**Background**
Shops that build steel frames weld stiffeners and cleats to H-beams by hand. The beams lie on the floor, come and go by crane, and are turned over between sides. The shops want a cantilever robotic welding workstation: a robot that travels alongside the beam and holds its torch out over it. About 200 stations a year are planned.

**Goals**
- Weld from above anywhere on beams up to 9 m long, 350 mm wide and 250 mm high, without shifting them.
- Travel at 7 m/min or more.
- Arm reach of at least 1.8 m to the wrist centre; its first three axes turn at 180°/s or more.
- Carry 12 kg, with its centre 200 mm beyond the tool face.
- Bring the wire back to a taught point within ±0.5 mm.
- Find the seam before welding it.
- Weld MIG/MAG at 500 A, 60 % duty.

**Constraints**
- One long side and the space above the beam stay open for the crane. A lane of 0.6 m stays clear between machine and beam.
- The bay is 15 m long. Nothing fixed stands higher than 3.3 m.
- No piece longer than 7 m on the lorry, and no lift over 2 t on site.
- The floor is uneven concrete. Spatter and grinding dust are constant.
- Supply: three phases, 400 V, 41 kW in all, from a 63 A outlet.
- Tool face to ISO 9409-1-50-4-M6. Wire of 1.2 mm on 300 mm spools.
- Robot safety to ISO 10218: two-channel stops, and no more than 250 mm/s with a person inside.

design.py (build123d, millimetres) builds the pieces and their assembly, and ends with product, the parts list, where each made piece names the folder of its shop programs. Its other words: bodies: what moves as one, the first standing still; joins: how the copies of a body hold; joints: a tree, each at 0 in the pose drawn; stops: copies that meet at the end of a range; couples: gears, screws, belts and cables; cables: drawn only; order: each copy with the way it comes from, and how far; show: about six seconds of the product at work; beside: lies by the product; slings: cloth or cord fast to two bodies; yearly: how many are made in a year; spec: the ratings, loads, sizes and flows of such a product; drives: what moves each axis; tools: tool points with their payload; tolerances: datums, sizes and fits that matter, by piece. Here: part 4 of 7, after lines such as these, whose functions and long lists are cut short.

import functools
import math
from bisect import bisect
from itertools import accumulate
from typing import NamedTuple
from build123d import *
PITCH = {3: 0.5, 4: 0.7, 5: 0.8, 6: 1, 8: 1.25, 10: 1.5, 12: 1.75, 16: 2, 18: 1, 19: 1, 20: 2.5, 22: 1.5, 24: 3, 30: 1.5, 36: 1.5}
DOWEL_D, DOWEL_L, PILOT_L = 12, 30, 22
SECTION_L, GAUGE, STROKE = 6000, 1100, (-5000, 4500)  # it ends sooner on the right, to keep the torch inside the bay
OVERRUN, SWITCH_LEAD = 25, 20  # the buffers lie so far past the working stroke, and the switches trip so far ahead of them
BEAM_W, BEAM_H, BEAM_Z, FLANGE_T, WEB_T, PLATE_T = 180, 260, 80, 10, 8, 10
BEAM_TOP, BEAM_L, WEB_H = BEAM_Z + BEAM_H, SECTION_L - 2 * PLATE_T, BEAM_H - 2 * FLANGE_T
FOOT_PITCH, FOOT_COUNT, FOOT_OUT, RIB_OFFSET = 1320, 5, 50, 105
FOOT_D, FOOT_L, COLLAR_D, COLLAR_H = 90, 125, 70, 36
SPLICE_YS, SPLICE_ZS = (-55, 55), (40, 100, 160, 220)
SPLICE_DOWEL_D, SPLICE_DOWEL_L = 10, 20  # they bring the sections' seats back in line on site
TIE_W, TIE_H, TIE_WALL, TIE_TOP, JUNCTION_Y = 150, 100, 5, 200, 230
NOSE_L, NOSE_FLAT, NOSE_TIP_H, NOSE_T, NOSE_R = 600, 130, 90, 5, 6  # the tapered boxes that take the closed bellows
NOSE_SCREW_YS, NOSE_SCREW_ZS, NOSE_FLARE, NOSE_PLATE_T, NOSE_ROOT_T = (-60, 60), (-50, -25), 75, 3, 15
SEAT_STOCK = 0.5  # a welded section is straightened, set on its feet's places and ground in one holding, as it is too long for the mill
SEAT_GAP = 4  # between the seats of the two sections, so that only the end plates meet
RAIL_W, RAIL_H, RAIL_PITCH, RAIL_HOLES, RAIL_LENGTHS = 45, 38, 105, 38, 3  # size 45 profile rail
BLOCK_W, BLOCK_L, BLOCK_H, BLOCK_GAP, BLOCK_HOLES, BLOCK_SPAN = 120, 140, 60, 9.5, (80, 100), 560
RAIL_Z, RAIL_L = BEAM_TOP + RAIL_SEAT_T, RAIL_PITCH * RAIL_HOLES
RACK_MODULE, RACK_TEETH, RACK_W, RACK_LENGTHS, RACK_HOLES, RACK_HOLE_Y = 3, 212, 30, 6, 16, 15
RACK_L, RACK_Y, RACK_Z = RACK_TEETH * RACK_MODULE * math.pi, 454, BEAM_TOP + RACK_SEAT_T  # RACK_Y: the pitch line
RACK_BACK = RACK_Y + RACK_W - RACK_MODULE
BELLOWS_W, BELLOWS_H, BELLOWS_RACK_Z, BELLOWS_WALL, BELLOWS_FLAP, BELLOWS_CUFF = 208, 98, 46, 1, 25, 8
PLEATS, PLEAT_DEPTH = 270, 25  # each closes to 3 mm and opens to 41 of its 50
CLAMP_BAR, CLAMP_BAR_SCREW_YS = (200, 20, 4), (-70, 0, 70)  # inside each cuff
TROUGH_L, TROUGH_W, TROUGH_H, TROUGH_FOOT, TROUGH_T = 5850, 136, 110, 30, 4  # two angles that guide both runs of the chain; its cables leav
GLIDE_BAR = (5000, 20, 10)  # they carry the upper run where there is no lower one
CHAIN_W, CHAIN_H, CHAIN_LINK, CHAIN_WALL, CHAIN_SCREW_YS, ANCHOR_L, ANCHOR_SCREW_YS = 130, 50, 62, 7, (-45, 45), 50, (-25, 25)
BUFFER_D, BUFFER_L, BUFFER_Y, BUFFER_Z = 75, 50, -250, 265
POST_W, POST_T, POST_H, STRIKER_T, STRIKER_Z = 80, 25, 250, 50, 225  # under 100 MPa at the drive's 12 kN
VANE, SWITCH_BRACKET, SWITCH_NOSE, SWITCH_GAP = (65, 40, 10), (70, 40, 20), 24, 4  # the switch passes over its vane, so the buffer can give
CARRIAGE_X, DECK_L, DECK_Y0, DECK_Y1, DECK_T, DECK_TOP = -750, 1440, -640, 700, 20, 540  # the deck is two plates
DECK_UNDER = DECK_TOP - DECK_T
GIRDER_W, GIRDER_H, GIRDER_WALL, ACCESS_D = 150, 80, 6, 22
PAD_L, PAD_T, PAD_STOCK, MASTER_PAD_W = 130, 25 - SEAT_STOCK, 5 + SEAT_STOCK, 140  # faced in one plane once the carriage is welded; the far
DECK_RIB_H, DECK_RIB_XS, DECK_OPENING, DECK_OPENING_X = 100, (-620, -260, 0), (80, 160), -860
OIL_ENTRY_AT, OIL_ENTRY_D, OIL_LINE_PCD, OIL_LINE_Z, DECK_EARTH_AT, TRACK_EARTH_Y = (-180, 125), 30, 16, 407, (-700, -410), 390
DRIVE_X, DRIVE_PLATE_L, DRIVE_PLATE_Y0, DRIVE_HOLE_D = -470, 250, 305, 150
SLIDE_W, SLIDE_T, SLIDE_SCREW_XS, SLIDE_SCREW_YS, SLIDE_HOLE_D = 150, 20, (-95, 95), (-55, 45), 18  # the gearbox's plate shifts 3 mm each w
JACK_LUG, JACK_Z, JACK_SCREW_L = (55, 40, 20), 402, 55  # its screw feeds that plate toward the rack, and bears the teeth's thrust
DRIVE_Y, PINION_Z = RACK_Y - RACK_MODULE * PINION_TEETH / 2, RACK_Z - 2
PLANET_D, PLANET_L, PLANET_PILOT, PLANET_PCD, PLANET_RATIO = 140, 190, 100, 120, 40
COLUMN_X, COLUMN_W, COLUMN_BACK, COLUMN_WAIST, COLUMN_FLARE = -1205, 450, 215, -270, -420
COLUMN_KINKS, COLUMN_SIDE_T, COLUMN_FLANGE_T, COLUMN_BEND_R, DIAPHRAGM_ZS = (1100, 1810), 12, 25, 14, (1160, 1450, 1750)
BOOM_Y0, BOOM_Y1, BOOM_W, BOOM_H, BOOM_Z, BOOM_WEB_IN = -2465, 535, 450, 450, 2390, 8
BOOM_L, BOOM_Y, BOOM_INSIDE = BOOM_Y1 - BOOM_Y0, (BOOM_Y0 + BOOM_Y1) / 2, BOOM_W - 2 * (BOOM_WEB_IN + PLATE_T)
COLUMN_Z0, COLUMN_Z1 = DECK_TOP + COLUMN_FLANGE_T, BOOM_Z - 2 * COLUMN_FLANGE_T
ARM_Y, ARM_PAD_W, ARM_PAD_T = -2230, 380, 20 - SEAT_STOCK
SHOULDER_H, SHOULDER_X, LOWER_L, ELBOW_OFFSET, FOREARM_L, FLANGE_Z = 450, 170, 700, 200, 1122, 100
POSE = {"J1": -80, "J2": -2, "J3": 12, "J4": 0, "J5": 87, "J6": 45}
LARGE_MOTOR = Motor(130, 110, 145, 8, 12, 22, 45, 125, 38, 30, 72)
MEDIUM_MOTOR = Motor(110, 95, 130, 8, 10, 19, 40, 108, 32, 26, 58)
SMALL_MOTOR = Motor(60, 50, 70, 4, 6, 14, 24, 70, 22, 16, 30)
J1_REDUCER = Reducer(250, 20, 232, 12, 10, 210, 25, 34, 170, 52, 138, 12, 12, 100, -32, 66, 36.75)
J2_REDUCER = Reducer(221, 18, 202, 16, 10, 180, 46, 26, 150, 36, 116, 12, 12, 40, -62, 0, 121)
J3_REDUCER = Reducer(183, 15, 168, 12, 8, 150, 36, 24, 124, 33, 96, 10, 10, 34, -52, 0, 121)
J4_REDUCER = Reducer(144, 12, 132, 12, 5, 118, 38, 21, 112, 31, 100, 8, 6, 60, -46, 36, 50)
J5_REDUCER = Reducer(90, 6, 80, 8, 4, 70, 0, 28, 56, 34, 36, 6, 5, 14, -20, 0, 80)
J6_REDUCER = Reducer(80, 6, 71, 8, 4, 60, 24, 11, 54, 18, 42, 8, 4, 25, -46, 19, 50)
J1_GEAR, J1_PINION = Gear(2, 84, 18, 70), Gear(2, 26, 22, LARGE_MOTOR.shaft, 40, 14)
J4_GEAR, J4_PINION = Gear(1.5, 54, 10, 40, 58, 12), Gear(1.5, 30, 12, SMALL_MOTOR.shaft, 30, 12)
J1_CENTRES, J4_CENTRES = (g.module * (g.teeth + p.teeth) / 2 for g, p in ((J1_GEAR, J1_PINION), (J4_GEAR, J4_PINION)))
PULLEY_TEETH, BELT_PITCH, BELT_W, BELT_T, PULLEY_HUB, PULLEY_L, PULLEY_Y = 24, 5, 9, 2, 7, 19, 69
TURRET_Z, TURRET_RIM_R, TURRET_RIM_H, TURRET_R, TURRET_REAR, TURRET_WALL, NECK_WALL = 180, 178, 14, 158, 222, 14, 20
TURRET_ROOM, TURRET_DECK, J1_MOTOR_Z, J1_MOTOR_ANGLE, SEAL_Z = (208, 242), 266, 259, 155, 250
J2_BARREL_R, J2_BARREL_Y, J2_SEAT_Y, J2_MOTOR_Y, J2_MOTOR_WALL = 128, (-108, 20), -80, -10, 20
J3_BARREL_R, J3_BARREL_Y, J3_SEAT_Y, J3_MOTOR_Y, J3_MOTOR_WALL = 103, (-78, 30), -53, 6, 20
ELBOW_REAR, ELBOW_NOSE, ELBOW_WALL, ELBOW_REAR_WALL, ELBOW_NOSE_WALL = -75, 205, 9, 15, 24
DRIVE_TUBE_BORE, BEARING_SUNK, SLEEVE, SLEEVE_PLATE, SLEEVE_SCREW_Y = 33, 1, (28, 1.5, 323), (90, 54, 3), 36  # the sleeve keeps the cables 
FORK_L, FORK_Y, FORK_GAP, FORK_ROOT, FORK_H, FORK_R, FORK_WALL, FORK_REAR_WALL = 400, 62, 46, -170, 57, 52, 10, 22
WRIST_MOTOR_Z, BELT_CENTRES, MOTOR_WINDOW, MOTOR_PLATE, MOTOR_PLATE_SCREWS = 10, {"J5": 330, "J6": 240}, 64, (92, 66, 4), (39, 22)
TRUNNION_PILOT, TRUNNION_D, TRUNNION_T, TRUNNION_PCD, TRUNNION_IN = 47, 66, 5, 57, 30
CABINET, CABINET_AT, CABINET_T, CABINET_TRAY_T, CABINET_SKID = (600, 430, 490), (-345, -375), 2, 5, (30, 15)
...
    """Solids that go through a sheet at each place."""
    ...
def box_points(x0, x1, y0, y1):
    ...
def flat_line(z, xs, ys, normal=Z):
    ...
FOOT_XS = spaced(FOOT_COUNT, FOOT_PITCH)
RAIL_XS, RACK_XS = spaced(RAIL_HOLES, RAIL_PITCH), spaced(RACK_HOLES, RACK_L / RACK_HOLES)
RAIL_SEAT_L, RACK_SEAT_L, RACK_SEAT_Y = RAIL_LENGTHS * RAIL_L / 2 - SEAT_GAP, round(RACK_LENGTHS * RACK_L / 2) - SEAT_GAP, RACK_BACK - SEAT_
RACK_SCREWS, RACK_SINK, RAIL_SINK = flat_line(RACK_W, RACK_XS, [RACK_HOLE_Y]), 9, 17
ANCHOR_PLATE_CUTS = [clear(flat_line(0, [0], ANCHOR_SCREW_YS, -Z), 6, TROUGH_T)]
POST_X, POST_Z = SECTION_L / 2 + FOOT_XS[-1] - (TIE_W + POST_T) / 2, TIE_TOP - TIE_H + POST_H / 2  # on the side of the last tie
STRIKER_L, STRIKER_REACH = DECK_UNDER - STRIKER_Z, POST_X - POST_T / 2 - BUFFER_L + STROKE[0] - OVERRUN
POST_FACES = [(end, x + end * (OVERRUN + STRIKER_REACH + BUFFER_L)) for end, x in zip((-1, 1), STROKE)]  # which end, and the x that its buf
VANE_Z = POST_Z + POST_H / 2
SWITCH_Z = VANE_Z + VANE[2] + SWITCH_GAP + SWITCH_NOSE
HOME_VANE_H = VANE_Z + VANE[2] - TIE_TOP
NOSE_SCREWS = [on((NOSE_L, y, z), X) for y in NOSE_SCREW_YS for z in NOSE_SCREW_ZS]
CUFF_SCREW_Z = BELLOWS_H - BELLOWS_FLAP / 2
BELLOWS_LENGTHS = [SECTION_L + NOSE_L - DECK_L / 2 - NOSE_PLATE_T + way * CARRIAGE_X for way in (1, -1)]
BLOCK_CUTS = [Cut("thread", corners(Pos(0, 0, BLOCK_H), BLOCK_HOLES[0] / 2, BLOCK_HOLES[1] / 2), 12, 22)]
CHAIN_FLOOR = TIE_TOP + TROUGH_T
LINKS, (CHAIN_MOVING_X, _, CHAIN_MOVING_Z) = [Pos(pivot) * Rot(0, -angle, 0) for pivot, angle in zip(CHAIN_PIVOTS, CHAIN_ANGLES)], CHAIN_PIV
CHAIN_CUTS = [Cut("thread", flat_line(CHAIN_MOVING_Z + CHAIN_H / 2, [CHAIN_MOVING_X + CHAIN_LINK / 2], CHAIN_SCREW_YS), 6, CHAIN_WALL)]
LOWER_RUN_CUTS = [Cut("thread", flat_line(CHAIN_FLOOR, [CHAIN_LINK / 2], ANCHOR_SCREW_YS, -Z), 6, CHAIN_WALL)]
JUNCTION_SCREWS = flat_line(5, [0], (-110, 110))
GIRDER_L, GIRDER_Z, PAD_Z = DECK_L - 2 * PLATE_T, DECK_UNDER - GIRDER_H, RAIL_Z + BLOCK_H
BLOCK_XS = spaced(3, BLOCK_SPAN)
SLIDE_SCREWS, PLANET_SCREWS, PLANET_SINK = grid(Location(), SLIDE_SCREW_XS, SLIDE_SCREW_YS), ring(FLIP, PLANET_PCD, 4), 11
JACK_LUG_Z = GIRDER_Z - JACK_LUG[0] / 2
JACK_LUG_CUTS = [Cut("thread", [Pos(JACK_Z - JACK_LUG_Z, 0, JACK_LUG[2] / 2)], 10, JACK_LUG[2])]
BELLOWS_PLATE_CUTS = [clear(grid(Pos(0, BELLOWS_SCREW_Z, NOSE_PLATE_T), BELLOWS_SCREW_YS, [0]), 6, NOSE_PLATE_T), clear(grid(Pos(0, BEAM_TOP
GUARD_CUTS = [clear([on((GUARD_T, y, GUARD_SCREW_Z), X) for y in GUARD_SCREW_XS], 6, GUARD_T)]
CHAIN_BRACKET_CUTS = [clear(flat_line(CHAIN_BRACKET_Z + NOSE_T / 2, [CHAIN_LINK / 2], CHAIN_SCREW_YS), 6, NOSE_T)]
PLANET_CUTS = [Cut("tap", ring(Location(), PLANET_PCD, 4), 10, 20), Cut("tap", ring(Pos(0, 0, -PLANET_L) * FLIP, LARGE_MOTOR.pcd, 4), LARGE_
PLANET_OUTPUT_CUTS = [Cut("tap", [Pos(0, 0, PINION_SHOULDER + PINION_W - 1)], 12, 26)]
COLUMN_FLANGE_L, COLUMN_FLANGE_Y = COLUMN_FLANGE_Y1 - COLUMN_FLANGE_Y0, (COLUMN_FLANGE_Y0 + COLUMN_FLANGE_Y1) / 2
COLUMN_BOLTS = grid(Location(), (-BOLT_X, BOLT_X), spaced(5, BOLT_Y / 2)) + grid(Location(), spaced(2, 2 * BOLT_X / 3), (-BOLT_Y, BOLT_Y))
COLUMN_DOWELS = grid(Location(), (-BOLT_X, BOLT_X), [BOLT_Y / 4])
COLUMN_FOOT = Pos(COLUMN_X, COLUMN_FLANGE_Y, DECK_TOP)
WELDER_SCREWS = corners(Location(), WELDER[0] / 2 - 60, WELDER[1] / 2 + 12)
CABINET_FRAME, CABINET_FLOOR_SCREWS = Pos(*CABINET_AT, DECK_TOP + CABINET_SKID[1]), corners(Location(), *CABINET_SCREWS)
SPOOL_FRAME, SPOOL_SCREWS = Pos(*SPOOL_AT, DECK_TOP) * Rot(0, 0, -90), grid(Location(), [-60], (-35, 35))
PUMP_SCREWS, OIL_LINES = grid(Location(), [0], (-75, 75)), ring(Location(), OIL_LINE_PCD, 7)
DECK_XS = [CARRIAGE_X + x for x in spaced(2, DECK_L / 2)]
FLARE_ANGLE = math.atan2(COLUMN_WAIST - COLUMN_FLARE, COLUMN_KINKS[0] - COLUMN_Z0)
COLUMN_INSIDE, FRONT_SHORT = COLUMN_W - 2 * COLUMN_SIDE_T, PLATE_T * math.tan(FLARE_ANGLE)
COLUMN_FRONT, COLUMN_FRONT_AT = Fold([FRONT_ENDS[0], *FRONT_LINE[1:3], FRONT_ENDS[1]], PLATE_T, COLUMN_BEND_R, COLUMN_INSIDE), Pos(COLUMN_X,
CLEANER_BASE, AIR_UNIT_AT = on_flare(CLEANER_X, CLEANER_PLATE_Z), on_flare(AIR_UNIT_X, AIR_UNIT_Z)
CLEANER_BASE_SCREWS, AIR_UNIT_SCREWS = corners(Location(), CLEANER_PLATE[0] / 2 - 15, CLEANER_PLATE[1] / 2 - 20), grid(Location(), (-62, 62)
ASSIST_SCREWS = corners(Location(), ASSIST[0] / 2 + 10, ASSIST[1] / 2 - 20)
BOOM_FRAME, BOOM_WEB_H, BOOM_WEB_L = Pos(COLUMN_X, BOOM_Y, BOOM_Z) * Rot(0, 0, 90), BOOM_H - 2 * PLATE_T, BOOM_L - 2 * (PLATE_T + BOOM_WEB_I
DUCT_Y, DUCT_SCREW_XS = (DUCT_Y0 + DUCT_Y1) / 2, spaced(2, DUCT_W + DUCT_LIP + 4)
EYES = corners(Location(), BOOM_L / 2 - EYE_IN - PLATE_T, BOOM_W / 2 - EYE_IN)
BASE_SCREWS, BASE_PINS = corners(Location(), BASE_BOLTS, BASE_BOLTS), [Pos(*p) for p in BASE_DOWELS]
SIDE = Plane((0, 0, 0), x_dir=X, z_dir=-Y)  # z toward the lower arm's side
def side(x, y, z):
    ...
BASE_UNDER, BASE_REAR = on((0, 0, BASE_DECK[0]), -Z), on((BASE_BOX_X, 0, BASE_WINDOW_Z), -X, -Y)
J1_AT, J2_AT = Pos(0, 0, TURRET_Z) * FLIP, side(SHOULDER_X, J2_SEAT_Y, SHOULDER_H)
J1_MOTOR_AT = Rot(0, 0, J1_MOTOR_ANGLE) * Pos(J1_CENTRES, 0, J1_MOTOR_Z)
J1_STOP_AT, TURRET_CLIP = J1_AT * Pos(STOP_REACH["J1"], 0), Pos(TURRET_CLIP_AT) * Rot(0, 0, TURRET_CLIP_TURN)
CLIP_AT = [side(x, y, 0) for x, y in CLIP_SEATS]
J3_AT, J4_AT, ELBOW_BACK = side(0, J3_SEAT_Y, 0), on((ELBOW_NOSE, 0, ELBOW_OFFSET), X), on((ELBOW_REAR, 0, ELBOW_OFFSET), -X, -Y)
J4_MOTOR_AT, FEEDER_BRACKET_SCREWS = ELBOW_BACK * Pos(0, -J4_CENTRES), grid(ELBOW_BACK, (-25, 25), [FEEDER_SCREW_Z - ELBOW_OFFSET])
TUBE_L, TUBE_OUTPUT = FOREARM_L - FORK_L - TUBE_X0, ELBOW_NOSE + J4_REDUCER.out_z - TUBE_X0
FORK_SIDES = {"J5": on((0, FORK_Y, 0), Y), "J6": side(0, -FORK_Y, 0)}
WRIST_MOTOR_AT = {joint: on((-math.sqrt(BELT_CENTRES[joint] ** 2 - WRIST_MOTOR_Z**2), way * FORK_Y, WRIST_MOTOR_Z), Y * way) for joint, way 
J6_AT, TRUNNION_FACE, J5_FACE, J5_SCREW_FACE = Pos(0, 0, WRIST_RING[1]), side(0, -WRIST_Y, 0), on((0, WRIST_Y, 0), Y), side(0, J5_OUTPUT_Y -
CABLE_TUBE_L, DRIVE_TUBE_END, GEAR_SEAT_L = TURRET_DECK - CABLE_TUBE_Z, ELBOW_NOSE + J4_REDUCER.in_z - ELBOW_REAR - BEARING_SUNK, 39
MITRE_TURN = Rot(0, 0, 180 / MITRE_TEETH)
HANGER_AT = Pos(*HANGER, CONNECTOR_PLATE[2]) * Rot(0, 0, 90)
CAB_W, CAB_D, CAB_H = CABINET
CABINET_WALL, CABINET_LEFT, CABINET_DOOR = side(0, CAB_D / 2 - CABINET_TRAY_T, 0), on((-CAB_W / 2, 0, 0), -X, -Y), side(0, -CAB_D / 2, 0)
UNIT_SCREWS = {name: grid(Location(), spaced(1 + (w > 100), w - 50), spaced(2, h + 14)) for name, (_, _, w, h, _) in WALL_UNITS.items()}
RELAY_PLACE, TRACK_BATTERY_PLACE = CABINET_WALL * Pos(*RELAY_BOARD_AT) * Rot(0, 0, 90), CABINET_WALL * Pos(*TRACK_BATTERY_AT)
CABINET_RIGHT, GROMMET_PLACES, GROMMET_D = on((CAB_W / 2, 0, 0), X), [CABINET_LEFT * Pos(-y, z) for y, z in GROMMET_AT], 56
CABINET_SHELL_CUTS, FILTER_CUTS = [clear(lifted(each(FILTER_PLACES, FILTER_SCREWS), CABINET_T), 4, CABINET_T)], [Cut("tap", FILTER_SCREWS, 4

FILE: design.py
def make_earth_stud():
    return turned([(14, -STUD_FLANGE), (14, 0), (5, 0), (5, 11.4), (3.8, 12)])


def wall_unit(name):
    """A boxed unit with a lug above and below, a slotted top and a row of plugs."""
    _, _, w, h, depth = WALL_UNITS[name]
    with BuildPart() as unit:
        block(spaced(2, w), spaced(2, h), (0, depth))
        block(spaced(2, w), spaced(2, h + 28), (0, 3))
        for x in spaced(int(w // 40), 40):
            block((x - 10, x + 10), (10 - h / 2, -10), (depth, depth + 12))
        for x in spaced(int(w // 14), 12):
            block((x - 2, x + 2), (h / 2 - 20, h / 2), (15, depth / 2), Mode.SUBTRACT)
        machine([clear(lifted(UNIT_SCREWS[name], 3), 5, 3)])
    return unit.part


def filter_unit(depth):
    """A louvred grille over its mat, which is changed from outside; the body reaches so deep into the cabinet."""
    size, height = FILTER
    with BuildPart() as unit:
        extrude(rectangle(size, size, 6), amount=height)
        extrude(rectangle(FILTER_CUT_OUT - 1, FILTER_CUT_OUT - 1, 4), amount=-depth)
        with Locations(*grid(Pos(0, 0, height), [0], spaced(9, 19))):
            Box(size - 34, 12, height, mode=Mode.SUBTRACT)
        machine(FILTER_CUTS)
    return unit.part


def make_isolator():
    with BuildPart() as switch:
        disc(22, -30, 0)
        extrude(rectangle(66, 66, 6), amount=8)
        disc(52, 8, 26)
        block((-7, 7), (-32, 32), (8, 44))
    return switch.part


def make_isolator_block():
    """Its contacts; they clip on behind the door."""
    with BuildPart() as contacts:
        extrude(Pos(0, 0, -10) * rectangle(46, 54, 3), amount=10 - ISOLATOR_DEPTH, dir=Z)
        disc(22, -30, 0, mode=Mode.SUBTRACT)
    return contacts.part


def make_emergency_stop():
    return turned([(22, -40), (22, 0), (40, 0), (40, 3), (28, 3), (28, 16), (40, 16), (40, 24), (30, 30)])


def make_reset_button():
    return turned(steps(-30, (22, 30), (30, 8), (22, 3)))


def make_pendant_socket():
    """With the bridging plug that stands in for the pendant in automatic mode."""
    return turned(steps(-20, (22, 20), (32, 4), (26, 30), lead=1))


def make_key_switch():
    with BuildPart() as knob:
        add(turned(steps(-16, (22, 16), (40, 10))))
        block((-6, 6), (-20, 20), (10, 32))
    return knob.part


# ================================================================ equipment on the deck
SPOOL_STAND_FOLD = Fold([(-SPOOL_STAND[1], SPOOL_STAND[2] / 2), (0, SPOOL_STAND[2] / 2), (0, SPOOL_Z + 40)], SPOOL_STAND[2], 8, SPOOL_STAND[0])
SPOOL_AXIS = on((SPOOL_STAND[2] / 2, 0, SPOOL_Z), X)
SPOOL_STAND_CUTS = [clear(lifted(SPOOL_SCREWS, SPOOL_STAND[2]), 8, SPOOL_STAND[2]), clear([SPOOL_AXIS], 12, SPOOL_STAND[2])]
SPOOL_HUB_CUTS = [Cut("tap", [FLIP], 12, 27)]
CLEANER_FRAME = Pos(CLEANER_X, *CLEANER_AT) * Rot(CLEANER_TILT, 0, 0)
CLEANER_SCREWS = corners(FLIP, 40, 60)
CLEANER_CUTS, CLEANER_SHELF_CUTS = [Cut("tap", CLEANER_SCREWS, 8, 16)], [clear(CLEANER_SCREWS, 8, CLEANER_T)]
CLEANER_BASE_CUTS = [clear(lifted(CLEANER_BASE_SCREWS, CLEANER_T), 8, CLEANER_T)]
WELDER_L, WELDER_W, WELDER_H = WELDER
WELDER_SLOPE = [(-WELDER_L / 2, WELDER_H - 160), (35 - WELDER_L / 2, WELDER_H)]
PANEL_AT = on((17.5 - WELDER_L / 2, 0, WELDER_H - 80), (-160, 0, 35), -Y)


def case_screws(heights):
    """The heads along both ends of the welding set's side panels."""
    with Locations(*[on((x, way * WELDER_W / 2, z), Y) for x in spaced(2, WELDER_L - 150) for way in (-1, 1) for z in heights]):
        Cylinder(5, 5)


def make_water_cooler():
    with BuildPart() as cooler:
        block(spaced(2, WELDER_L), spaced(2, WELDER_W), (0, COOLER_H))
        fillet(cooler.edges().filter_by(Axis.Z), 14)
        for p in WELDER_SCREWS:
            extrude(p * rectangle(50, 30, 4), amount=5)
        block((-WELDER_L / 2, 12 - WELDER_L / 2), (-20, 70), (110, 185), Mode.SUBTRACT)  # filler recess
        disc(44, -4, 12, on((8 - WELDER_L / 2, 25, 148), -X))
        for z in spaced(6, 14):
            block((-WELDER_L / 2, 4 - WELDER_L / 2), (-90, 90), (z + 52, z + 58), Mode.SUBTRACT)
        for z in (105, 190):  # water couplings
            disc(18, -2, 8, on((-WELDER_L / 2, -70, z), -X))
        with Locations(*[Pos(x, way * WELDER_W / 2, 115 + z) for x in (-160, 160) for way in (-1, 1) for z in spaced(7, 26)]):
            Box(90, 8, 10, mode=Mode.SUBTRACT)  # louvres
        case_screws((20, 125))
        machine([clear(lifted(WELDER_SCREWS, 5), 8, 5)])
    return cooler.part


def make_power_source():
    with BuildPart() as case:
        block((60 - WELDER_L / 2, WELDER_L / 2), spaced(2, WELDER_W), (COOLER_H, WELDER_H))
        fillet(case.edges().filter_by(Axis.X).group_by(Axis.Z)[-1], 14)
        with Locations(*[Pos(x, way * WELDER_W / 2, COOLER_H + 200 + z) for x in (-160, 160) for way in (-1, 1) for z in spaced(10, 26)]):
            Box(90, 8, 10, mode=Mode.SUBTRACT)  # louvres
        case_screws((285, 445, 610))
    return case.part


def make_power_source_front():
    x, handle = -WELDER_L / 2, WELDER_W / 2 - 25
    with BuildPart() as front:
        extrude(Plane.XZ * polygon([(x, COOLER_H), (x + 60, COOLER_H), (x + 60, WELDER_H), *WELDER_SLOPE[::-1]]), amount=WELDER_W / 2, both=True)
        fillet([e for e in front.edges() if abs(e.center().Y) > 1 and e.center().X < x + 30 and e.center().Z > COOLER_H + 1], 12)
        extrude(on((x + 38, 0, WELDER_H - 2), X) * polygon([(-handle, 0), (20 - handle, 0), (45 - handle, 32, 30), (handle - 45, 32, 30), (handle - 20, 0), (handle, 0), (handle - 35, 52, 45), (35 - handle, 52, 45)]), amount=22, dir=X)
        for y in (-60, 60):  # welding sockets
            disc(36, -2, 10, on((x, y, COOLER_H + 50), -X))
        block((x - 6, x), (-3, 33), (WELDER_H - 190, WELDER_H - 170))  # its switch
    return front.part


def make_power_source_panel():
    with BuildPart() as panel:
        extrude(rectangle(WELDER_W - 50, 135, 8), amount=3)
        disc(26, 3, 20, Pos(75, 30))
        with Locations((-30, 40, 3), (20, 40, 3)):
            Box(42, 22, 2, mode=Mode.SUBTRACT)  # displays
        with Locations(*grid(Pos(0, 0, 3), spaced(5, 32), (-40, -8))):
            Cylinder(6, 3)
    return panel.part


def make_spool_stand():
    return folded(SPOOL_STAND_FOLD, SPOOL_STAND_CUTS)


def make_spool_hub():
    return turned(steps(0, (80, 12), (51, 103), (80, 14), lead=0), cuts=SPOOL_HUB_CUTS)


def make_wire_spool():
    """EN ISO 544 D300, on its braked hub."""
    return turned(steps(12, (300, 5), (280, 93), (300, 5), lead=0), steps(12, (51, 103), bore=True, lead=0))


def make_assist_drive():
    """The wire runs through it along y."""
    w, h, depth = ASSIST
    with BuildPart() as drive_case:
        extrude(rectangle(w + 40, h, 6), amount=4)
        extrude(rectangle(w, h, 10), amount=depth)
        disc(24, -h / 2 - 20, h / 2 + 20, on((0, 0, ASSIST_WIRE), Y))
        machine([clear(lifted(ASSIST_SCREWS, 4), 6, 4)])
    return drive_case.part


def make_conduit_clamp():
    """DIN 3015, on its weld plate; the conduit runs along x."""
    with BuildPart() as clamp:
        block((-15, 15), (-18, 18), (0, CONDUIT_OUT + 14))
        disc(CONDUIT_D + 1, -15, 15, on((0, 0, CONDUIT_OUT), X), Mode.SUBTRACT)
    return clamp.part


def make_oil_pump():
    with BuildPart() as pump:
        extrude(rectangle(110, 180, 8), amount=5)
        disc(110, 5, 150)
        extrude(Pos(0, 0, 150) * rectangle(115, 115, 12), amount=60)
        machine([clear(lifted(PUMP_SCREWS, 5), 8, 5)])
    return pump.part


def make_cleaner_base():
    return plate(rectangle(*CLEANER_PLATE, 6), CLEANER_T, CLEANER_BASE_CUTS)


def make_cleaner_cheek():
    """Drawn in the column's y and z."""
    root = [tuple((CLEANER_BASE * Pos(0, v, CLEANER_T)).position)[1:] for v in (-45, 50)]
    shelf = [tuple((CLEANER_FRAME * Pos(0, v, -CLEANER_T)).position)[1:] for v in (CLEANER[1] / 2 - 10, -CLEANER[1] / 2)]
    return plate(polygon([*root, *shelf, (-690, 745), (-475, 705), (-440, 790, 10)]), CLEANER_T)


def make_cleaner_shelf():
    with BuildPart() as shelf:
        extrude(rectangle(*CLEANER[:2], 6), amount=CLEANER_T)
        machine(CLEANER_SHELF_CUTS)
    return shelf.part


def make_torch_cleaner():
    """Reamer with its nozzle clamp, wire cutter, sprayer and calibration pin in one frame."""
    w, d, h = (v / 2 for v in CLEANER)
    with BuildPart() as cleaner:
        block((-w, w), (-d, d), (0, 2 * h - 30))
        block((-w, w), (-d, d - 70), (70, 2 * h - 85), Mode.SUBTRACT)
        block((-w, w), (d - 90, d), (2 * h - 30, 2 * h))  # valve box
        disc(56, 70, 2 * h - 85, Pos(-25, -45))  # air motor
        disc(40, 70, 2 * h - 85, Pos(42, -50))  # oil bottle
        block((-60, 10), (-75, -15), (2 * h - 30, 2 * h - 5))  # nozzle clamp
        disc(24, 2 * h - 50, 2 * h, Pos(-25, -45), Mode.SUBTRACT)
        block((25, 70), (-d - 25, -50), (2 * h - 60, 2 * h - 15))  # wire cutter
        with Locations((50, -25, 2 * h - 30)):
            Cone(6, 0.5, 45, align=UP)
        machine(CLEANER_CUTS)
    return cleaner.part


def make_air_unit():
    """Filter, regulator, oiler and dump valve on a wall plate."""
    plumb = Pos(0, 0, 45) * Rot(math.degrees(FLARE_ANGLE) - 90, 0, 0)
    with BuildPart() as unit:
        extrude(rectangle(144, 40, 4), amount=3)
        block((-48, 48), (-18, 18), (3, 66))
        for x in (-25, 25):
            disc(36, -80, 0, plumb * Pos(x, -10))
            disc(26, 0, 42, plumb * Pos(x, 0))
        disc(40, 66, 80, Pos(-25, 0))  # gauge
        block((-2, 22), (-13, 13), (66, 96))  # the valve's coil
        machine([clear(lifted(AIR_UNIT_SCREWS, 3), 6, 3)])
    return unit.part


# ================================================================ console and work
CONSOLE_INSIDE, TRAY_ROOT = CONSOLE_W - 2 * CONSOLE_T, CONSOLE_BACK[2][0] - CONSOLE_T / 2
CONSOLE_BACK_FOLD, CONSOLE_FRONT_FOLD = (Fold(line, CONSOLE_T, 3, CONSOLE_INSIDE) for line in (CONSOLE_BACK, CONSOLE_FRONT))
CONSOLE_TRAY_FOLD = Fold([(TRAY_ROOT, CONSOLE_TRAY[2]), (CONSOLE_TRAY[0], CONSOLE_TRAY[2]), (CONSOLE_TRAY[0], CONSOLE_TRAY[1] - CONSOLE_T / 2)], CONSOLE_T, 3, CONSOLE_INSIDE - 2 * CONSOLE_T)


def on_skin(a, b, share, way):
    """A place on the outer face of a console skin, that share of the way from a to b; its y runs up the slope."""
    run = Vector(b[0] - a[0], 0, b[1] - a[1])
    normal = Y.cross(run).normalized() * way
    return on(Vector(a[0], 0, a[1]) + run * share + normal * (CONSOLE_T / 2), normal, Y * way)


SCREEN_AT, CONSOLE_STOP_AT = on_skin(*CONSOLE_FRONT[1:3], 0.6, 1), on_skin(*CONSOLE_FRONT[1:3], 0.17, 1)
CONSOLE_KEY_AT, CONSOLE_GROMMET_AT = on_skin(*CONSOLE_BACK[3:], 0.8, -1), on_skin(*CONSOLE_FRONT[:2], 0.08, 1)
CONSOLE_RESET_AT, CONSOLE_CREST_AT, CONSOLE_DOOR_AT = CONSOLE_STOP_AT * Pos(80, 0), on_skin(*CONSOLE_FRONT[2:], 0.1, 1) * Rot(90, 0, 0), on_skin(*CONSOLE_BACK[:2], 0.5, -1)
DOOR_SCREW_X, DOOR_SCREW_Y = (v / 2 - 10 for v in CONSOLE_DOOR)
CONSOLE_DOOR_SCREWS = [Pos(0, DOOR_SCREW_Y), *grid(Location(), (-DOOR_SCREW_X, DOOR_SCREW_X), [-DOOR_SCREW_Y])]
SCREEN_SCREWS = corners(Location(), SCREEN[0] / 2 - 9, SCREEN[1] / 2 - 9)
CLINCH_HOLE = 5.4
CONSOLE_FRONT_CUTS = [Cut("hole", within(SCREEN_AT, SCREEN_SCREWS), CLINCH_HOLE, CONSOLE_T)]
CONSOLE_BACK_CUTS, CONSOLE_DOOR_CUTS = [Cut("hole", within(CONSOLE_DOOR_AT, CONSOLE_DOOR_SCREWS), CLINCH_HOLE, CONSOLE_T)], [clear(lifted(CONSOLE_DOOR_SCREWS, CONSOLE_T), 4, CONSOLE_T)]


def make_console_side():
    line = [(CONSOLE_BACK[0][0], 0), *CONSOLE_BACK[1:], *CONSOLE_FRONT[2:0:-1], (CONSOLE_FRONT[0][0], 0)]
    return plate(polygon(beside(line, 4), 4), CONSOLE_T)


def make_console_back():
    vents = punch(grid(on_skin(*CONSOLE_BACK[3:], 0.42, -1), spaced(13, 22), spaced(3, 105)), rectangle(6, 40), 5) + punch([on_skin(*CONSOLE_BACK[1:3], 0.5, -1)], rectangle(100, 14, 6), 5)
    doorway = punch([CONSOLE_DOOR_AT], rectangle(*[v - 2 * CONSOLE_DOOR_LAP for v in CONSOLE_DOOR], 6), 5)
    return folded(CONSOLE_BACK_FOLD, CONSOLE_BACK_CUTS, vents + doorway + punch([CONSOLE_KEY_AT], round_opening(22.4), 5))


def make_console_door():
    return plate(rectangle(*CONSOLE_DOOR, 4), CONSOLE_T, CONSOLE_DOOR_CUTS, [p * rectangle(40, 6) for p in grid(Location(), spaced(3, 100), (80, 110, 140))])


def make_console_crest():
    w = CONSOLE_INSIDE / 2
    with BuildSketch() as outline:
        with BuildLine():
            ThreePointArc((w, 4), (0, CONSOLE_CREST_H), (-w, 4))
            Polyline((-w, 4), (-w, 0), (w, 0), (w, 4))
        make_face()
    return plate(outline.sketch, CONSOLE_T)


def make_console_front():
    openings = punch([SCREEN_AT], rectangle(SCREEN[0] - 38, SCREEN[1] - 38), 5) + punch([CONSOLE_STOP_AT, CONSOLE_RESET_AT], round_opening(22.4), 5) + punch([CONSOLE_GROMMET_AT], round_opening(GROMMET_D), 5)
    return folded(CONSOLE_FRONT_FOLD, CONSOLE_FRONT_CUTS, openings)


def make_console_base():
    return plate(polygon(box_points(-3, CONSOLE_FRONT[0][0] + 3, *spaced(2, CONSOLE_INSIDE))), CONSOLE_BASE_T)


def make_console_tray():
    return folded(CONSOLE_TRAY_FOLD)


def make_tray_floor():
    return plate(polygon(box_points(CONSOLE_TRAY[0] + CONSOLE_T / 2, TRAY_ROOT, *spaced(2, CONSOLE_TRAY_FOLD.width))), CONSOLE_T)


def make_tray_cheek():
    x, z0, z1 = CONSOLE_TRAY
    return plate(polygon([(x - 2, z0 - 2, 4), (TRAY_ROOT, z0 - 2), (TRAY_ROOT, z1 + 2), (x - 2, z1 + 2, 4)]), CONSOLE_T)


def make_clinch_nut():
    return turned(steps(-0.9, (CLINCH_HOLE, 0.9), (7.9, 2), lead=0), steps(-0.9, (4, 2.9), lead=0))


def make_panel_computer():
    with BuildPart() as panel:
        extrude(rectangle(*SCREEN[:2], 8), amount=6)
        extrude(rectangle(SCREEN[0] - 40, SCREEN[1] - 40), amount=-SCREEN[2])
        block(spaced(2, SCREEN[0] - 36), spaced(2, SCREEN[1] - 62), (5, 6), Mode.SUBTRACT)
        machine([clear(lifted(SCREEN_SCREWS, 6), 4, 6)])
    return panel.part


def make_work_clamp():
    with BuildPart() as clamp:
        add(turned(steps(0, (WORK_CLAMP[0], 25), (30, WORK_CLAMP[1] - 25), lead=1)))
        block((-4, 4), (10, 45), (27, 39))  # the lever that switches its magnet
    return clamp.part


def make_cable_ramp():
    """It drops over the leads, and is open below."""
    (length, width, height), (w, h) = CABLE_RAMP, RAMP_CHANNEL
    half = [(w / 2, h), (w / 2, 0), (width / 2, 0), (width / 2, 4), (40, height)]
    return bar(polygon(half + [(-y, z) for y, z in half[::-1]]), length)


def make_workpiece():
    """An H-beam on its side, with the stiffeners that are to be welded."""
    length, width, height = WORK
    with BuildPart() as beam:
        block(spaced(2, length), spaced(2, width), spaced(2, 10))
        for y in spaced(2, width - 12):
            block(spaced(2, length), (y - 6, y + 6), spaced(2, height))
        for x in spaced(WORK_STIFFENERS, (length - 300) / (WORK_STIFFENERS - 1)):
            block((x - 5, x + 5), spaced(2, width - 12), spaced(2, height - 16))
    return beam.part


# ================================================================ where everything stands
BASE = on((COLUMN_X, ARM_Y, BOOM_Z - ARM_PAD_T), -Z, Y)
TURRET = BASE * Rot(0, 0, POSE["J1"])
LOWER = TURRET * Pos(SHOULDER_X, 0, SHOULDER_H) * Rot(0, -90 - POSE["J2"], 0)
ELBOW = LOWER * Pos(LOWER_L, 0, 0) * Rot(0, 90 - POSE["J3"], 0)
FORK = ELBOW * Pos(FOREARM_L, 0, ELBOW_OFFSET) * Rot(POSE["J4"], 0, 0)
WRIST = FORK * Rot(0, 90 - POSE["J5"], 0)
TOOL = WRIST * Rot(0, 0, POSE["J6"])
TORCH = TOOL * Rot(0, 0, 135)
TUBE = FORK * on((-FORK_L - TUBE_L, 0, 0), X)

BEAMS = [Pos(x, way * GAUGE / 2, BEAM_Z) * Rot(0, 0, 90 + 90 * way) for way in (-1, 1) for x in spaced(2, SECTION_L)]  # near left, near right, far left, far right
NOSES = [Pos(end * SECTION_L, way * GAUGE / 2, BEAM_TOP) * Rot(0, 0, 90 - 90 * end) for way in (-1, 1) for end in (-1, 1)]
TIES = [Pos(end * (SECTION_L / 2 + x), 0, TIE_TOP - TIE_H / 2) * Rot(0, 0, 90) for end in (-1, 1) for x in FOOT_XS]
BUFFER_TIE = Pos(POST_FACES[1][1] + POST_T + TIE_W / 2, 0, TIE_TOP - TIE_H / 2) * Rot(0, 0, 90)  # carries the right-hand post
JUNCTION = Pos(SECTION_L / 2 + FOOT_XS[0], JUNCTION_Y, TIE_TOP)
GUARD_BOX = Pos(-JUNCTION.position.X, JUNCTION_Y, TIE_TOP)
FEET = [Pos(*tuple((beam * Pos(x, -FOOT_OUT)).position)[:2]) for beam in BEAMS for x in FOOT_XS]
RAILS = grid(Pos(0, 0, RAIL_Z), spaced(RAIL_LENGTHS, RAIL_L), spaced(2, GAUGE))
RACKS = grid(Pos(0, RACK_Y, RACK_Z), spaced(RACK_LENGTHS, RACK_L), [0])
BLOCKS = grid(Pos(CARRIAGE_X, 0, RAIL_Z), BLOCK_XS, spaced(2, GAUGE))
STRIKER_FACES = [Pos(CARRIAGE_X + end * STRIKER_REACH, BUFFER_Y, SWITCH_Z) * Rot(0, 0, 90 - 90 * end) for end in (-1, 1)]
SWITCH_ROOTS = [*STRIKER_FACES, STRIKER_FACES[0] * Pos(-STRIKER_T / 2, POST_W / 2) * Rot(0, 0, 90)]  # left and right overtravel, home
SWITCHES = each(SWITCH_ROOTS, [Pos(BUFFER_L, 0) * FLIP])
SPLICES = [(y + dy, BEAM_Z + z) for y in spaced(2, GAUGE) for dy in SPLICE_YS for z in SPLICE_ZS]

GIRDERS = [Pos(CARRIAGE_X, way * GAUGE / 2, GIRDER_Z + GIRDER_H / 2) * Rot(0, 0, 90 + 90 * way) for way in (-1, 1)]
GUARDS = [Pos(CARRIAGE_X, way * (GAUGE + GIRDER_W) / 2, 0) * Rot(0, 0, 90 * way) for way in (-1, 1)]
BELLOWS_PLATES = [on((CARRIAGE_X + end * DECK_L / 2, y, 0), X * end, Y * end) for end in (-1, 1) for y in spaced(2, GAUGE)]
BELLOWS = {f"{size} {kind} bellows": (x, y, length) for size, x, length in zip(("Short", "Long"), (-SECTION_L - NOSE_L, CARRIAGE_X + DECK_L / 2 + NOSE_PLATE_T), BELLOWS_LENGTHS) for kind, y in zip(("rail", "rack"), spaced(2, GAUGE))}
CUFFS = [on((x + length * far, y, BEAM_TOP + 1 + CUFF_SCREW_Z), X * (1 - 2 * far)) for x, y, length in BELLOWS.values() for far in (0, 1)]  # z points into each cover
CUFF_BODIES = ["track" if abs(at.position.X) > SECTION_L else "carriage" for at in CUFFS]
PLANET, SLIDE = Pos(DRIVE_X, DRIVE_Y, PAD_Z) * FLIP, Pos(DRIVE_X, DRIVE_Y, PAD_Z - SLIDE_T)
JACK_LUG_AT = on((DRIVE_X, DRIVE_PLATE_Y0 - JACK_LUG[2] / 2, JACK_LUG_Z), -Y, Z)
CABLE_SIDE = on((COLUMN_X + COLUMN_W / 2, 0, 0), X)
PINION_TURN = 90 + math.degrees(math.remainder(DRIVE_X, RACK_MODULE * math.pi) / (RACK_Y - DRIVE_Y))  # a tooth in the rack's gap
COLUMN_HEAD, BOOM_FLANGE = (Pos(COLUMN_X, COLUMN_FLANGE_Y, z) for z in (COLUMN_Z1, COLUMN_Z1 + COLUMN_FLANGE_T))
DUCT_AT, EYE_PLACES = Pos(COLUMN_X, DUCT_Y, BOOM_Z), within(BOOM_FRAME * Pos(0, 0, BOOM_H), EYES)
CONSOLE, WELDER_FRAME, DOOR, PLUGS = Pos(*CONSOLE_AT), Pos(*WELDER_AT, DECK_TOP), CABINET_FRAME * CABINET_DOOR, BASE * BASE_REAR
BATTERY_AT = PLUGS * Pos(0, BATTERY_BOARD_AT) * FLIP * Pos(0, 0, STANDOFF_H)
RELAY_AT, TRACK_BATTERY = lifted(within(CABINET_FRAME, (RELAY_PLACE, TRACK_BATTERY_PLACE)), STANDOFF_H)
CABINET_ENTRIES = list(ENTRY_HOLES)[:-1]
ENTRY_AT = dict(zip(ENTRY_HOLES, [*within(CABINET_FRAME, GROMMET_PLACES), CONSOLE * CONSOLE_GROMMET_AT]))
HINGES, LOCK = [CABINET_FRAME * Pos(-CAB_W / 2 - HINGE_OUT, HINGE_OUT - CAB_D / 2, z) for z in HINGE_ZS], DOOR * Pos(*CAM_LOCK_AT, CABINET_T)
EARTHS = {"track": Pos(JUNCTION.position.X, TRACK_EARTH_Y, TIE_TOP), "carriage": Pos(*DECK_EARTH_AT, DECK_TOP) * Rot(0, 0, 90), "door": DOOR * Pos(*DOOR_EARTH_AT, -STUD_FLANGE) * FLIP * Rot(0, 0, 90)}
CLIPS = [*within(LOWER, CLIP_AT), PLUGS * HANGER_AT, TURRET * TURRET_CLIP]
CONDUIT_CLAMPS = [on((COLUMN_X + BOOM_INSIDE / 2 + PLATE_T, y, CONDUIT_Z), X) for y in CONDUIT_CLAMP_YS]

# name: (reducer, its place, the bodies of case, output and input, its name as sold, grams of the three)
REDUCERS = {
    "J1": (J1_REDUCER, TURRET * J1_AT, ("turret", "carriage", "J1 gear"), "hollow cycloidal reducer 100C, 36.75 to 1, 1200 N m, angular contact main bearings, sealed", (12500, 5400, 1800)),
    "J2": (J2_REDUCER, TURRET * J2_AT, ("turret", "lower arm", "J2 rotor"), "cycloidal reducer 125N, 121 to 1, 1400 N m, angular contact main bearings, sealed", (9000, 4400, 500)),
    "J3": (J3_REDUCER, ELBOW * J3_AT, ("elbow", "lower arm", "J3 rotor"), "cycloidal reducer 60N, 121 to 1, 600 N m, angular contact main bearings, sealed", (5800, 2800, 300)),
    # J4's bearing takes the forearm's 230 N m at rest, of 580 allowed; the controller keeps the moves' share within the rest by the ramps of J1 to J3
    "J4": (J4_REDUCER, ELBOW * J4_AT, ("elbow", "forearm", "J4 gear"), "strain wave reducer, hollow unit 32, 50 to 1, crossed roller bearing, bore 36", (2300, 1100, 550)),
    "J5": (J5_REDUCER, FORK * side(0, FORK_Y + J5_REDUCER.flange, 0), ("forearm", "wrist", "J5 input"), "strain wave reducer, shaft unit 20, 80 to 1, crossed roller bearing", (670, 310, 55)),
    "J6": (J6_REDUCER, WRIST * J6_AT, ("wrist", "flange", "J6 input"), "strain wave reducer, hollow unit 17, 50 to 1, crossed roller bearing, bore 19", (560, 200, 90))}
J1_MOTOR = TURRET * J1_MOTOR_AT * FLIP
J4_MOTOR = ELBOW * J4_MOTOR_AT * FLIP * Rot(0, 0, 180)
# name: (motor, its place, the body that carries it)
MOTORS = {"track": (LARGE_MOTOR, PLANET * Pos(0, 0, -PLANET_L) * Rot(0, 0, 90), "carriage"), "J1": (LARGE_MOTOR, J1_MOTOR * Rot(0, 0, 90), "turret"),
          "J2": (LARGE_MOTOR, TURRET * side(SHOULDER_X, J2_MOTOR_Y, SHOULDER_H) * Rot(0, 0, 180), "turret"), "J3": (MEDIUM_MOTOR, ELBOW * side(0, J3_MOTOR_Y, 0) * Rot(0, 0, 180), "elbow"),
          "J4": (SMALL_MOTOR, J4_MOTOR, "elbow"), **{j: (SMALL_MOTOR, FORK * at * Rot(0, 0, 90 if j == "J5" else -90), "forearm") for j, at in WRIST_MOTOR_AT.items()}}
MOTOR_NAMES = {LARGE_MOTOR: ("Large servo", "AC servo motor 130 flange, 400 V 3 kW, 14.3 N m, 4500 rpm, 24 V brake 18 N m, absolute encoder 23 bit", (7400, 3000, 2000, 400)),
               MEDIUM_MOTOR: ("Medium servo", "AC servo motor 110 flange, 400 V 1.8 kW, 6 N m, 4500 rpm, 24 V brake 10 N m, absolute encoder 23 bit", (4400, 1700, 1200, 300)),
               SMALL_MOTOR: ("Small servo", "AC servo motor 60 flange, 400 V 0.4 kW, 1.27 N m, 6000 rpm, 24 V brake 1.5 N m, absolute encoder 23 bit, IP67 with shaft seal", (900, 330, 320, 80))}
J1_GEAR_AT = TURRET * Pos(0, 0, TURRET_Z - J1_REDUCER.in_z) * Rot(0, 0, J1_MOTOR_ANGLE)
J1_PINION_AT = J1_GEAR_AT * Pos(J1_CENTRES, 0, -2) * Rot(0, 0, 180 / J1_PINION.teeth)
DRIVE_TUBE_AT = ELBOW * on((ELBOW_REAR + BEARING_SUNK, 0, ELBOW_OFFSET), X)
J4_GEAR_AT = DRIVE_TUBE_AT * Pos(0, 0, GEAR_SEAT_L - J4_GEAR.width - J4_GEAR.hub_l) * Rot(0, 0, -90)
J4_PINION_AT = J4_GEAR_AT * Pos(J4_CENTRES, 0, J4_GEAR.width + 1) * FLIP * Rot(0, 0, 180 / J4_PINION.teeth)
J6_SHAFT = WRIST * Location(SIDE)
MITRE_PINION_AT = J6_SHAFT * MITRE_TURN
TRUNNION_AT, HOUSING_AT = J6_SHAFT * Pos(0, 0, TRUNNION_IN), FORK * FORK_SIDES["J6"]
PULLEYS = {"J5 rotor": FORK * WRIST_MOTOR_AT["J5"] * Pos(0, 0, PULLEY_Y - FORK_Y), "J5 input": FORK * on((0, PULLEY_Y, 0), Y),
           "J6 rotor": FORK * WRIST_MOTOR_AT["J6"] * Pos(0, 0, PULLEY_Y - FORK_Y), "J6 shaft": J6_SHAFT * Pos(0, 0, PULLEY_Y)}
BELT_AT = {j: FORK * on((0, way * (PULLEY_Y + PULLEY_HUB + 1.5), 0), Y * way, Vector(WRIST_MOTOR_AT[j].position.X, 0, WRIST_MOTOR_Z)) for j, way in (("J5", 1), ("J6", -1))}
ROTOR_AT = {**{j: at for j, (_, at, _) in MOTORS.items()}, **{j: FORK * at for j, at in WRIST_MOTOR_AT.items()},
            **{j: at * Pos(0, 0, (at.position - MOTORS[j][1].position).length) * FLIP for j, at in (("J1", J1_PINION_AT), ("J4", J4_PINION_AT))}}  # each key in its way
INPUT_AT = {**{j: r[1] for j, r in REDUCERS.items()}, "J1": J1_GEAR_AT * Pos(0, 0, J1_REDUCER.in_z) * FLIP, **{j: REDUCERS[j][1] * Rot(0, 0, 180) for j in ("J2", "J3")}}

BLUE, ARM_BLUE, BLACK, GREY, PALE = "#1668cc paint", "#2c55d6 paint", "black paint", "#a9abb8 paint", "#dcdde0 paint"
S235, S355, DC01, C45, GEAR_STEEL, IRON, A356, AL = "mild steel S235", "structural steel S355", "steel DC01", "steel C45", "case-hardening steel 16MnCr5", "ductile iron", "aluminium A356", "aluminium 6061-T6"
ENTRIES, PLACES, BODIES = {}, {}, {}


def listed(name, body, places, entry):
    """body: one for all copies, or one for each."""
    ENTRIES[name], PLACES[name] = entry, [places] if isinstance(places, Location) else list(places)
    for k in range(len(PLACES[name])):
        BODIES.setdefault(body if isinstance(body, str) else body[k], []).append(f"{name}-{k + 1}")


def made(name, body, places, material=S235, finish=BLUE, **more):
    listed(name, body, places, {"folder": name.lower().replace(" ", "_"), "material": material, "finish": finish, **more})


def bought(name, body, places, sold_as, material="steel", finish="bright steel", grams=None, cuts=(), male=None, **more):
    """male: diameter, and from where to where along z."""
    found = threads(cuts) + ([{"male": True, "d": male[0], "pitch": PITCH[male[0]], "from": [0, 0, male[1]], "to": [0, 0, male[2]]}] if male else [])
    listed(name, body, places, {"bought": sold_as, "material": material, "finish": finish, **({"grams": grams} if grams else {}), **({"threads": found} if found else {}), **more})


SCREWS = {}


def screws(name, body, d, length, places, finish="blackened steel"):
    """Cap screws of class 12.9, set with medium-strength thread lock."""
    SCREWS[name] = d, length
    listed(name, body, places, {"bought": f"ISO4762 M{d}x{length}", "finish": finish})


# Track
made("Bottom flange", "track", lifted(BEAMS, FLANGE_T / 2))
made("Beam web", "track", lifted(BEAMS, BEAM_H / 2))
made("Top flange", "track", lifted(BEAMS, BEAM_H - FLANGE_T / 2))
made("Beam end plate", "track", each(BEAMS, [on((end * BEAM_L / 2, 0, BEAM_H / 2), X * end, Y * end) for end in (-1, 1)]))
made("Beam rib", "track", each(BEAMS, [on((x + dx - PLATE_T / 2, -WEB_T / 2, BEAM_H / 2), X, -Y) for x in FOOT_XS for dx in (-RIB_OFFSET, RIB_OFFSET)]))
made("Rail seat", "track", [Pos(x, y + SEAT_STOCK, BEAM_TOP) for y in spaced(2, GAUGE) for x in spaced(2, RAIL_SEAT_L + SEAT_GAP)])
made("Rack seat", "track", [Pos(x, RACK_SEAT_Y, BEAM_TOP) for x in spaced(2, RACK_LENGTHS * RACK_L / 2)])
made("Datum strip", "track", [Pos(x, y, BEAM_TOP) * Rot(0, 0, turn) for x in spaced(2, RAIL_SEAT_L + SEAT_GAP) for y, turn in (((GAUGE - RAIL_W) / 2, 0), (RACK_BACK, 180))])
made("Cross tie", "track", [*[tie for k, tie in enumerate(TIES) if k % FOOT_COUNT], BUFFER_TIE])
made("Supply tie", "track", TIES[::FOOT_COUNT])
made("Chain trough", "track", [Pos(x, way * (TROUGH_W / 2 + TROUGH_T), TIE_TOP) * Rot(0, 0, 90 + 90 * way) for x in spaced(2, TROUGH_L) for way in (-1, 1)])
made("Glide bar", "track", grid(Pos(0, 0, CHAIN_FLOOR + CHAIN_H - GLIDE_BAR[2] / 2), [-GLIDE_BAR[0] / 2 - 5], spaced(2, TROUGH_W - GLIDE_BAR[1])))
made("Anchor plate", "track", Pos(CHAIN_LINK / 2, 0, TIE_TOP))
made("Home vane", "track", on((TIES[FOOT_COUNT - 2].position.X, SWITCHES[2].position.Y, TIE_TOP + HOME_VANE_H / 2), Y, Z))
made("Buffer post", "track", [on((x + end * POST_T / 2, BUFFER_Y, POST_Z), X * -end, Z) for end, x in POST_FACES])
made("Switch vane", "track", [Pos(x + end * (VANE[0] / 2 - SWITCH_LEAD), BUFFER_Y, VANE_Z + VANE[2] / 2) for end, x in POST_FACES])
bought("End buffer", "track", [on((x, BUFFER_Y, BUFFER_Z), X * -end) for end, x in POST_FACES], "rubber stop buffer 75 x 50, stud M12", "rubber", "black rubber", 380, male=(12, 0, -POST_T))
made("Foot collar", "track", lifted(FEET, BEAM_Z - COLLAR_H), "free-cutting steel 11SMnPb30", "blackened steel", threads=threads([Cut("thread", [Pos(0, 0, COLLAR_H)], 24, COLLAR_H)]))
bought("Levelling foot", "track", FEET, "machine levelling foot M24 x 100, steel base 90, 4000 kg", finish="blackened steel", male=(24, FOOT_L, 36))  # the site's floor anchors, fence and light curtain are left out
listed("Foot nut", "track", lifted(FEET, BEAM_Z + FLANGE_T), {"bought": "ISO4032 M24", "finish": "blackened steel"})
screws("Splice bolt", "track", 12, 35, [on((-PLATE_T, y, z), -X) for y, z in SPLICES])
listed("Splice nut", "track", [on((PLATE_T, y, z), X) for y, z in SPLICES], {"bought": "ISO4032 M12", "finish": "blackened steel"})
listed("Splice dowel", "track", [on((-SPLICE_DOWEL_L / 2, y + dy, BEAM_Z + BEAM_H / 2), X) for y in spaced(2, GAUGE) for dy in SPLICE_YS], {"bought": f"ISO2338 {SPLICE_DOWEL_D}x{SPLICE_DOWEL_L}"})
made("Nose root", "track", each(NOSES, [on((0, 0, -BEAM_H / 2), X)]))
made("Nose cheek", "track", each(NOSES, [side(0, y + NOSE_T / 2, 0) for y in spaced(2, BEAM_W - NOSE_T)]))
made("Nose top", "track", lifted(NOSES, -NOSE_T))
made("Nose keel", "track", NOSES)
screws("Nose screw", "track", 12, 25, [on((end * (SECTION_L - PLATE_T), y, z), X * -end) for end in (-1, 1) for y, z in SPLICES])
made("Nose plate", "track", [on((x, y, BEAM_TOP), X) for y in spaced(2, GAUGE) for x in (-SECTION_L - NOSE_L - NOSE_PLATE_T, SECTION_L + NOSE_L)], finish=BLACK)
screws("Nose plate screw", "track", 5, 8, each(NOSES, lifted(NOSE_SCREWS, NOSE_PLATE_T)))
GUIDE = "profile rail and carriage 45, flanged, 77.6 kN"
bought("Profile rail", "track", RAILS, GUIDE, grams=41500)
screws("Rail screw", "track", 12, 35, each(RAILS, flat_line(RAIL_H - RAIL_SINK, RAIL_XS, [0])))
bought("Rack", "track", RACKS, "gear rack module 3, 30 x 30 x 2000, induction-hardened, with counterbored holes", grams=12200)
screws("Rack screw", "track", 8, 30, each(RACKS, lifted(RACK_SCREWS, -RACK_SINK)))
for name, (x, y, length) in BELLOWS.items():
    bought(name, "carriage", on((x, y, BEAM_TOP + 1), X), f"pleated way cover {BELLOWS_W} x {BELLOWS_H}, flame-resistant, {PLEATS} pleats, 0.83 to 11 m", "fabric", "#1b1b1e fabric", 5000)
made("Clamp bar", CUFF_BODIES, lifted(CUFFS, BELLOWS_WALL + CLAMP_BAR[2] / 2), finish="zinc steel")
screws("Clamp bar screw", [body for body in CUFF_BODIES for _ in CLAMP_BAR_SCREW_YS], 5, 8, each(CUFFS, [Pos(x, 0, -NOSE_PLATE_T) * FLIP for x in CLAMP_BAR_SCREW_YS]))
CHAIN = f"gliding drag chain {CHAIN_H} x {CHAIN_W}, pitch {CHAIN_LINK}, R120, 5.6 m, with dividers and end brackets"
bought("Chain lower run", "track", Location(), CHAIN, "PA6-GF30", "black plastic", cuts=LOWER_RUN_CUTS)
bought("Drag chain", "carriage", Location(), CHAIN, "PA6-GF30", "black plastic", cuts=CHAIN_CUTS)
screws("Anchor screw", "track", 6, 10, within(PLACES["Anchor plate"][0], ANCHOR_PLATE_CUTS[0].places))
bought("Junction box", "track", JUNCTION, "distribution box IP65, 400 V 63 A, with glands, earth bar and 63 A fuses", finish="grey paint", grams=1800)
bought("Guard box", "track", GUARD_BOX, "terminal box IP65 with M12 sockets for gate switch, light curtain and fence stop buttons, two channels each", finish="grey paint", grams=1300)
screws("Junction box screw", "track", 5, 10, each([JUNCTION, GUARD_BOX], JUNCTION_SCREWS))

# Carriage
bought("Guide block", "carriage", BLOCKS, GUIDE, grams=2800, cuts=BLOCK_CUTS)
made("Column deck", "carriage", Pos(DECK_XS[0], 0, DECK_UNDER), S355)
made("Cabinet deck", "carriage", Pos(DECK_XS[1], 0, DECK_UNDER), S355)
made("Girder", "carriage", GIRDERS, S355)
made("Skirt", "carriage", on((CARRIAGE_X - DECK_L / 2, 0, 0), X))
made("Chain skirt", "carriage", on((CARRIAGE_X + DECK_L / 2 - PLATE_T, 0, 0), X))
made("Deck rib", "carriage", [on((CARRIAGE_X + x - PLATE_T / 2, 0, DECK_UNDER - DECK_RIB_H / 2), X) for x in DECK_RIB_XS])
made("Block pad", "carriage", lifted(BLOCKS[::2], BLOCK_H))
made("Master pad", "carriage", lifted(BLOCKS[1::2], BLOCK_H))
made("Drive plate", "carriage", Pos(DRIVE_X, DRIVE_Y, PAD_Z))
made("Jack lug", "carriage", JACK_LUG_AT)
made("Gearbox slide", "carriage", SLIDE, finish="blackened steel")
screws("Slide screw", "carriage", 12, 50, lifted(within(SLIDE, SLIDE_SCREWS), SLIDE_T + PAD_T + 5))
listed("Jack screw", "carriage", side(DRIVE_X, DRIVE_Y - SLIDE_W / 2 - JACK_SCREW_L, JACK_Z), {"bought": f"ISO4017 M10x{JACK_SCREW_L}", "finish": "blackened steel"})
listed("Jack nut", "carriage", JACK_LUG_AT * JACK_LUG_CUTS[0].places[0], {"bought": "ISO4032 M10", "finish": "blackened steel"})
made("Striker", "carriage", [on((CARRIAGE_X + end * (STRIKER_REACH - STRIKER_T / 2), BUFFER_Y, STRIKER_Z + STRIKER_L / 2), X * end, Z) for end in (-1, 1)])
made("Switch bracket", "carriage", each(SWITCH_ROOTS, [Pos(SWITCH_BRACKET[0] / 2, 0, SWITCH_BRACKET[2] / 2)]))
bought("Overtravel switch", "carriage", SWITCHES[:2], "inductive safety limit switch M18, 24 V, 8 mm, break output", "brass", "nickel", 90, male=(18, 0, -SWITCH_BRACKET[2] - 15))
bought("Home switch", "carriage", SWITCHES[2], "inductive proximity switch M18, 24 V, 8 mm, make output", "brass", "nickel", 90, male=(18, 0, -SWITCH_BRACKET[2] - 15))
made("Chain bracket", "carriage", Pos(CHAIN_MOVING_X, 0))
screws("Chain screw", "carriage", 6, 12, within(Pos(CHAIN_MOVING_X, 0), CHAIN_BRACKET_CUTS[0].places))
screws("Block screw", "carriage", 12, 45, each(BLOCKS, lifted(BLOCK_CUTS[0].places, PAD_T)))
made("Side guard", "carriage", GUARDS, DC01, "#f7c81e paint")
screws("Guard screw", "carriage", 6, 10, each(GUARDS, GUARD_CUTS[0].places))
made("Bellows plate", "carriage", BELLOWS_PLATES, finish=BLACK)
screws("Bellows screw", "carriage", 6, 12, each(BELLOWS_PLATES, BELLOWS_PLATE_CUTS[0].places))
PLANETARY = "planetary reducer 140, two stages, 40 to 1, 650 N m, 1300 N m in an emergency stop, 14 kN radial, shaft 40 with key"
bought("Planetary case", "carriage", PLANET, PLANETARY, finish="grey steel", grams=10500, cuts=PLANET_CUTS)
bought("Planetary output", "track pinion", PLANET * Rot(0, 0, -PINION_TURN), PLANETARY, grams=6000, cuts=PLANET_OUTPUT_CUTS)
bought("Planetary input", "track rotor", PLANET * Rot(0, 0, 90), PLANETARY, grams=500)
screws("Planetary screw", "carriage", 10, 25, lifted(within(SLIDE, PLANET_SCREWS), -PLANET_SINK))
made("Track pinion", "track pinion", Pos(DRIVE_X, DRIVE_Y, PINION_Z) * Rot(0, 0, PINION_TURN), GEAR_STEEL, "bright steel")
made("End washer", ["track pinion"] + ["carriage"] * len(SLIDE_SCREWS), [Pos(DRIVE_X, DRIVE_Y, PINION_Z) * FLIP, *lifted(within(SLIDE, SLIDE_SCREWS), SLIDE_T + PAD_T)], C45, "blackened steel")
screws("Pinion screw", "track pinion", 12, 25, Pos(DRIVE_X, DRIVE_Y, PINION_Z - 5) * FLIP)

# Column and boom
made("Column flange", "carriage", COLUMN_FOOT, S355)
made("Head flange", "carriage", COLUMN_HEAD, S355)
made("Column side", "carriage", on((COLUMN_X - COLUMN_W / 2, 0, 0), X), S355)
made("Column cable side", "carriage", on((COLUMN_X + COLUMN_INSIDE / 2, 0, 0), X), S355)
made("Column front", "carriage", COLUMN_FRONT_AT)
made("Column back", "carriage", side(COLUMN_X, COLUMN_BACK, (COLUMN_Z0 + COLUMN_Z1) / 2))
made("Column diaphragm", "carriage", [Pos(COLUMN_X, (COLUMN_BACK + COLUMN_WAIST) / 2, z) for z in DIAPHRAGM_ZS])

screws("Column foot screw", "carriage", 16, 45, lifted(within(COLUMN_FOOT, COLUMN_BOLTS), COLUMN_FLANGE_T))
screws("Column head screw", "carriage", 16, 45, [COLUMN_HEAD * p * FLIP for p in COLUMN_BOLTS])
listed("Dowel", "carriage", lifted([*within(COLUMN_FOOT, COLUMN_DOWELS), *within(BOOM_FLANGE, COLUMN_DOWELS), *within(BASE, BASE_PINS)], -DOWEL_L / 2), {"bought": f"ISO2338 {DOWEL_D}x{DOWEL_L}"})
made("Boom flange", "carriage", BOOM_FLANGE, S355)
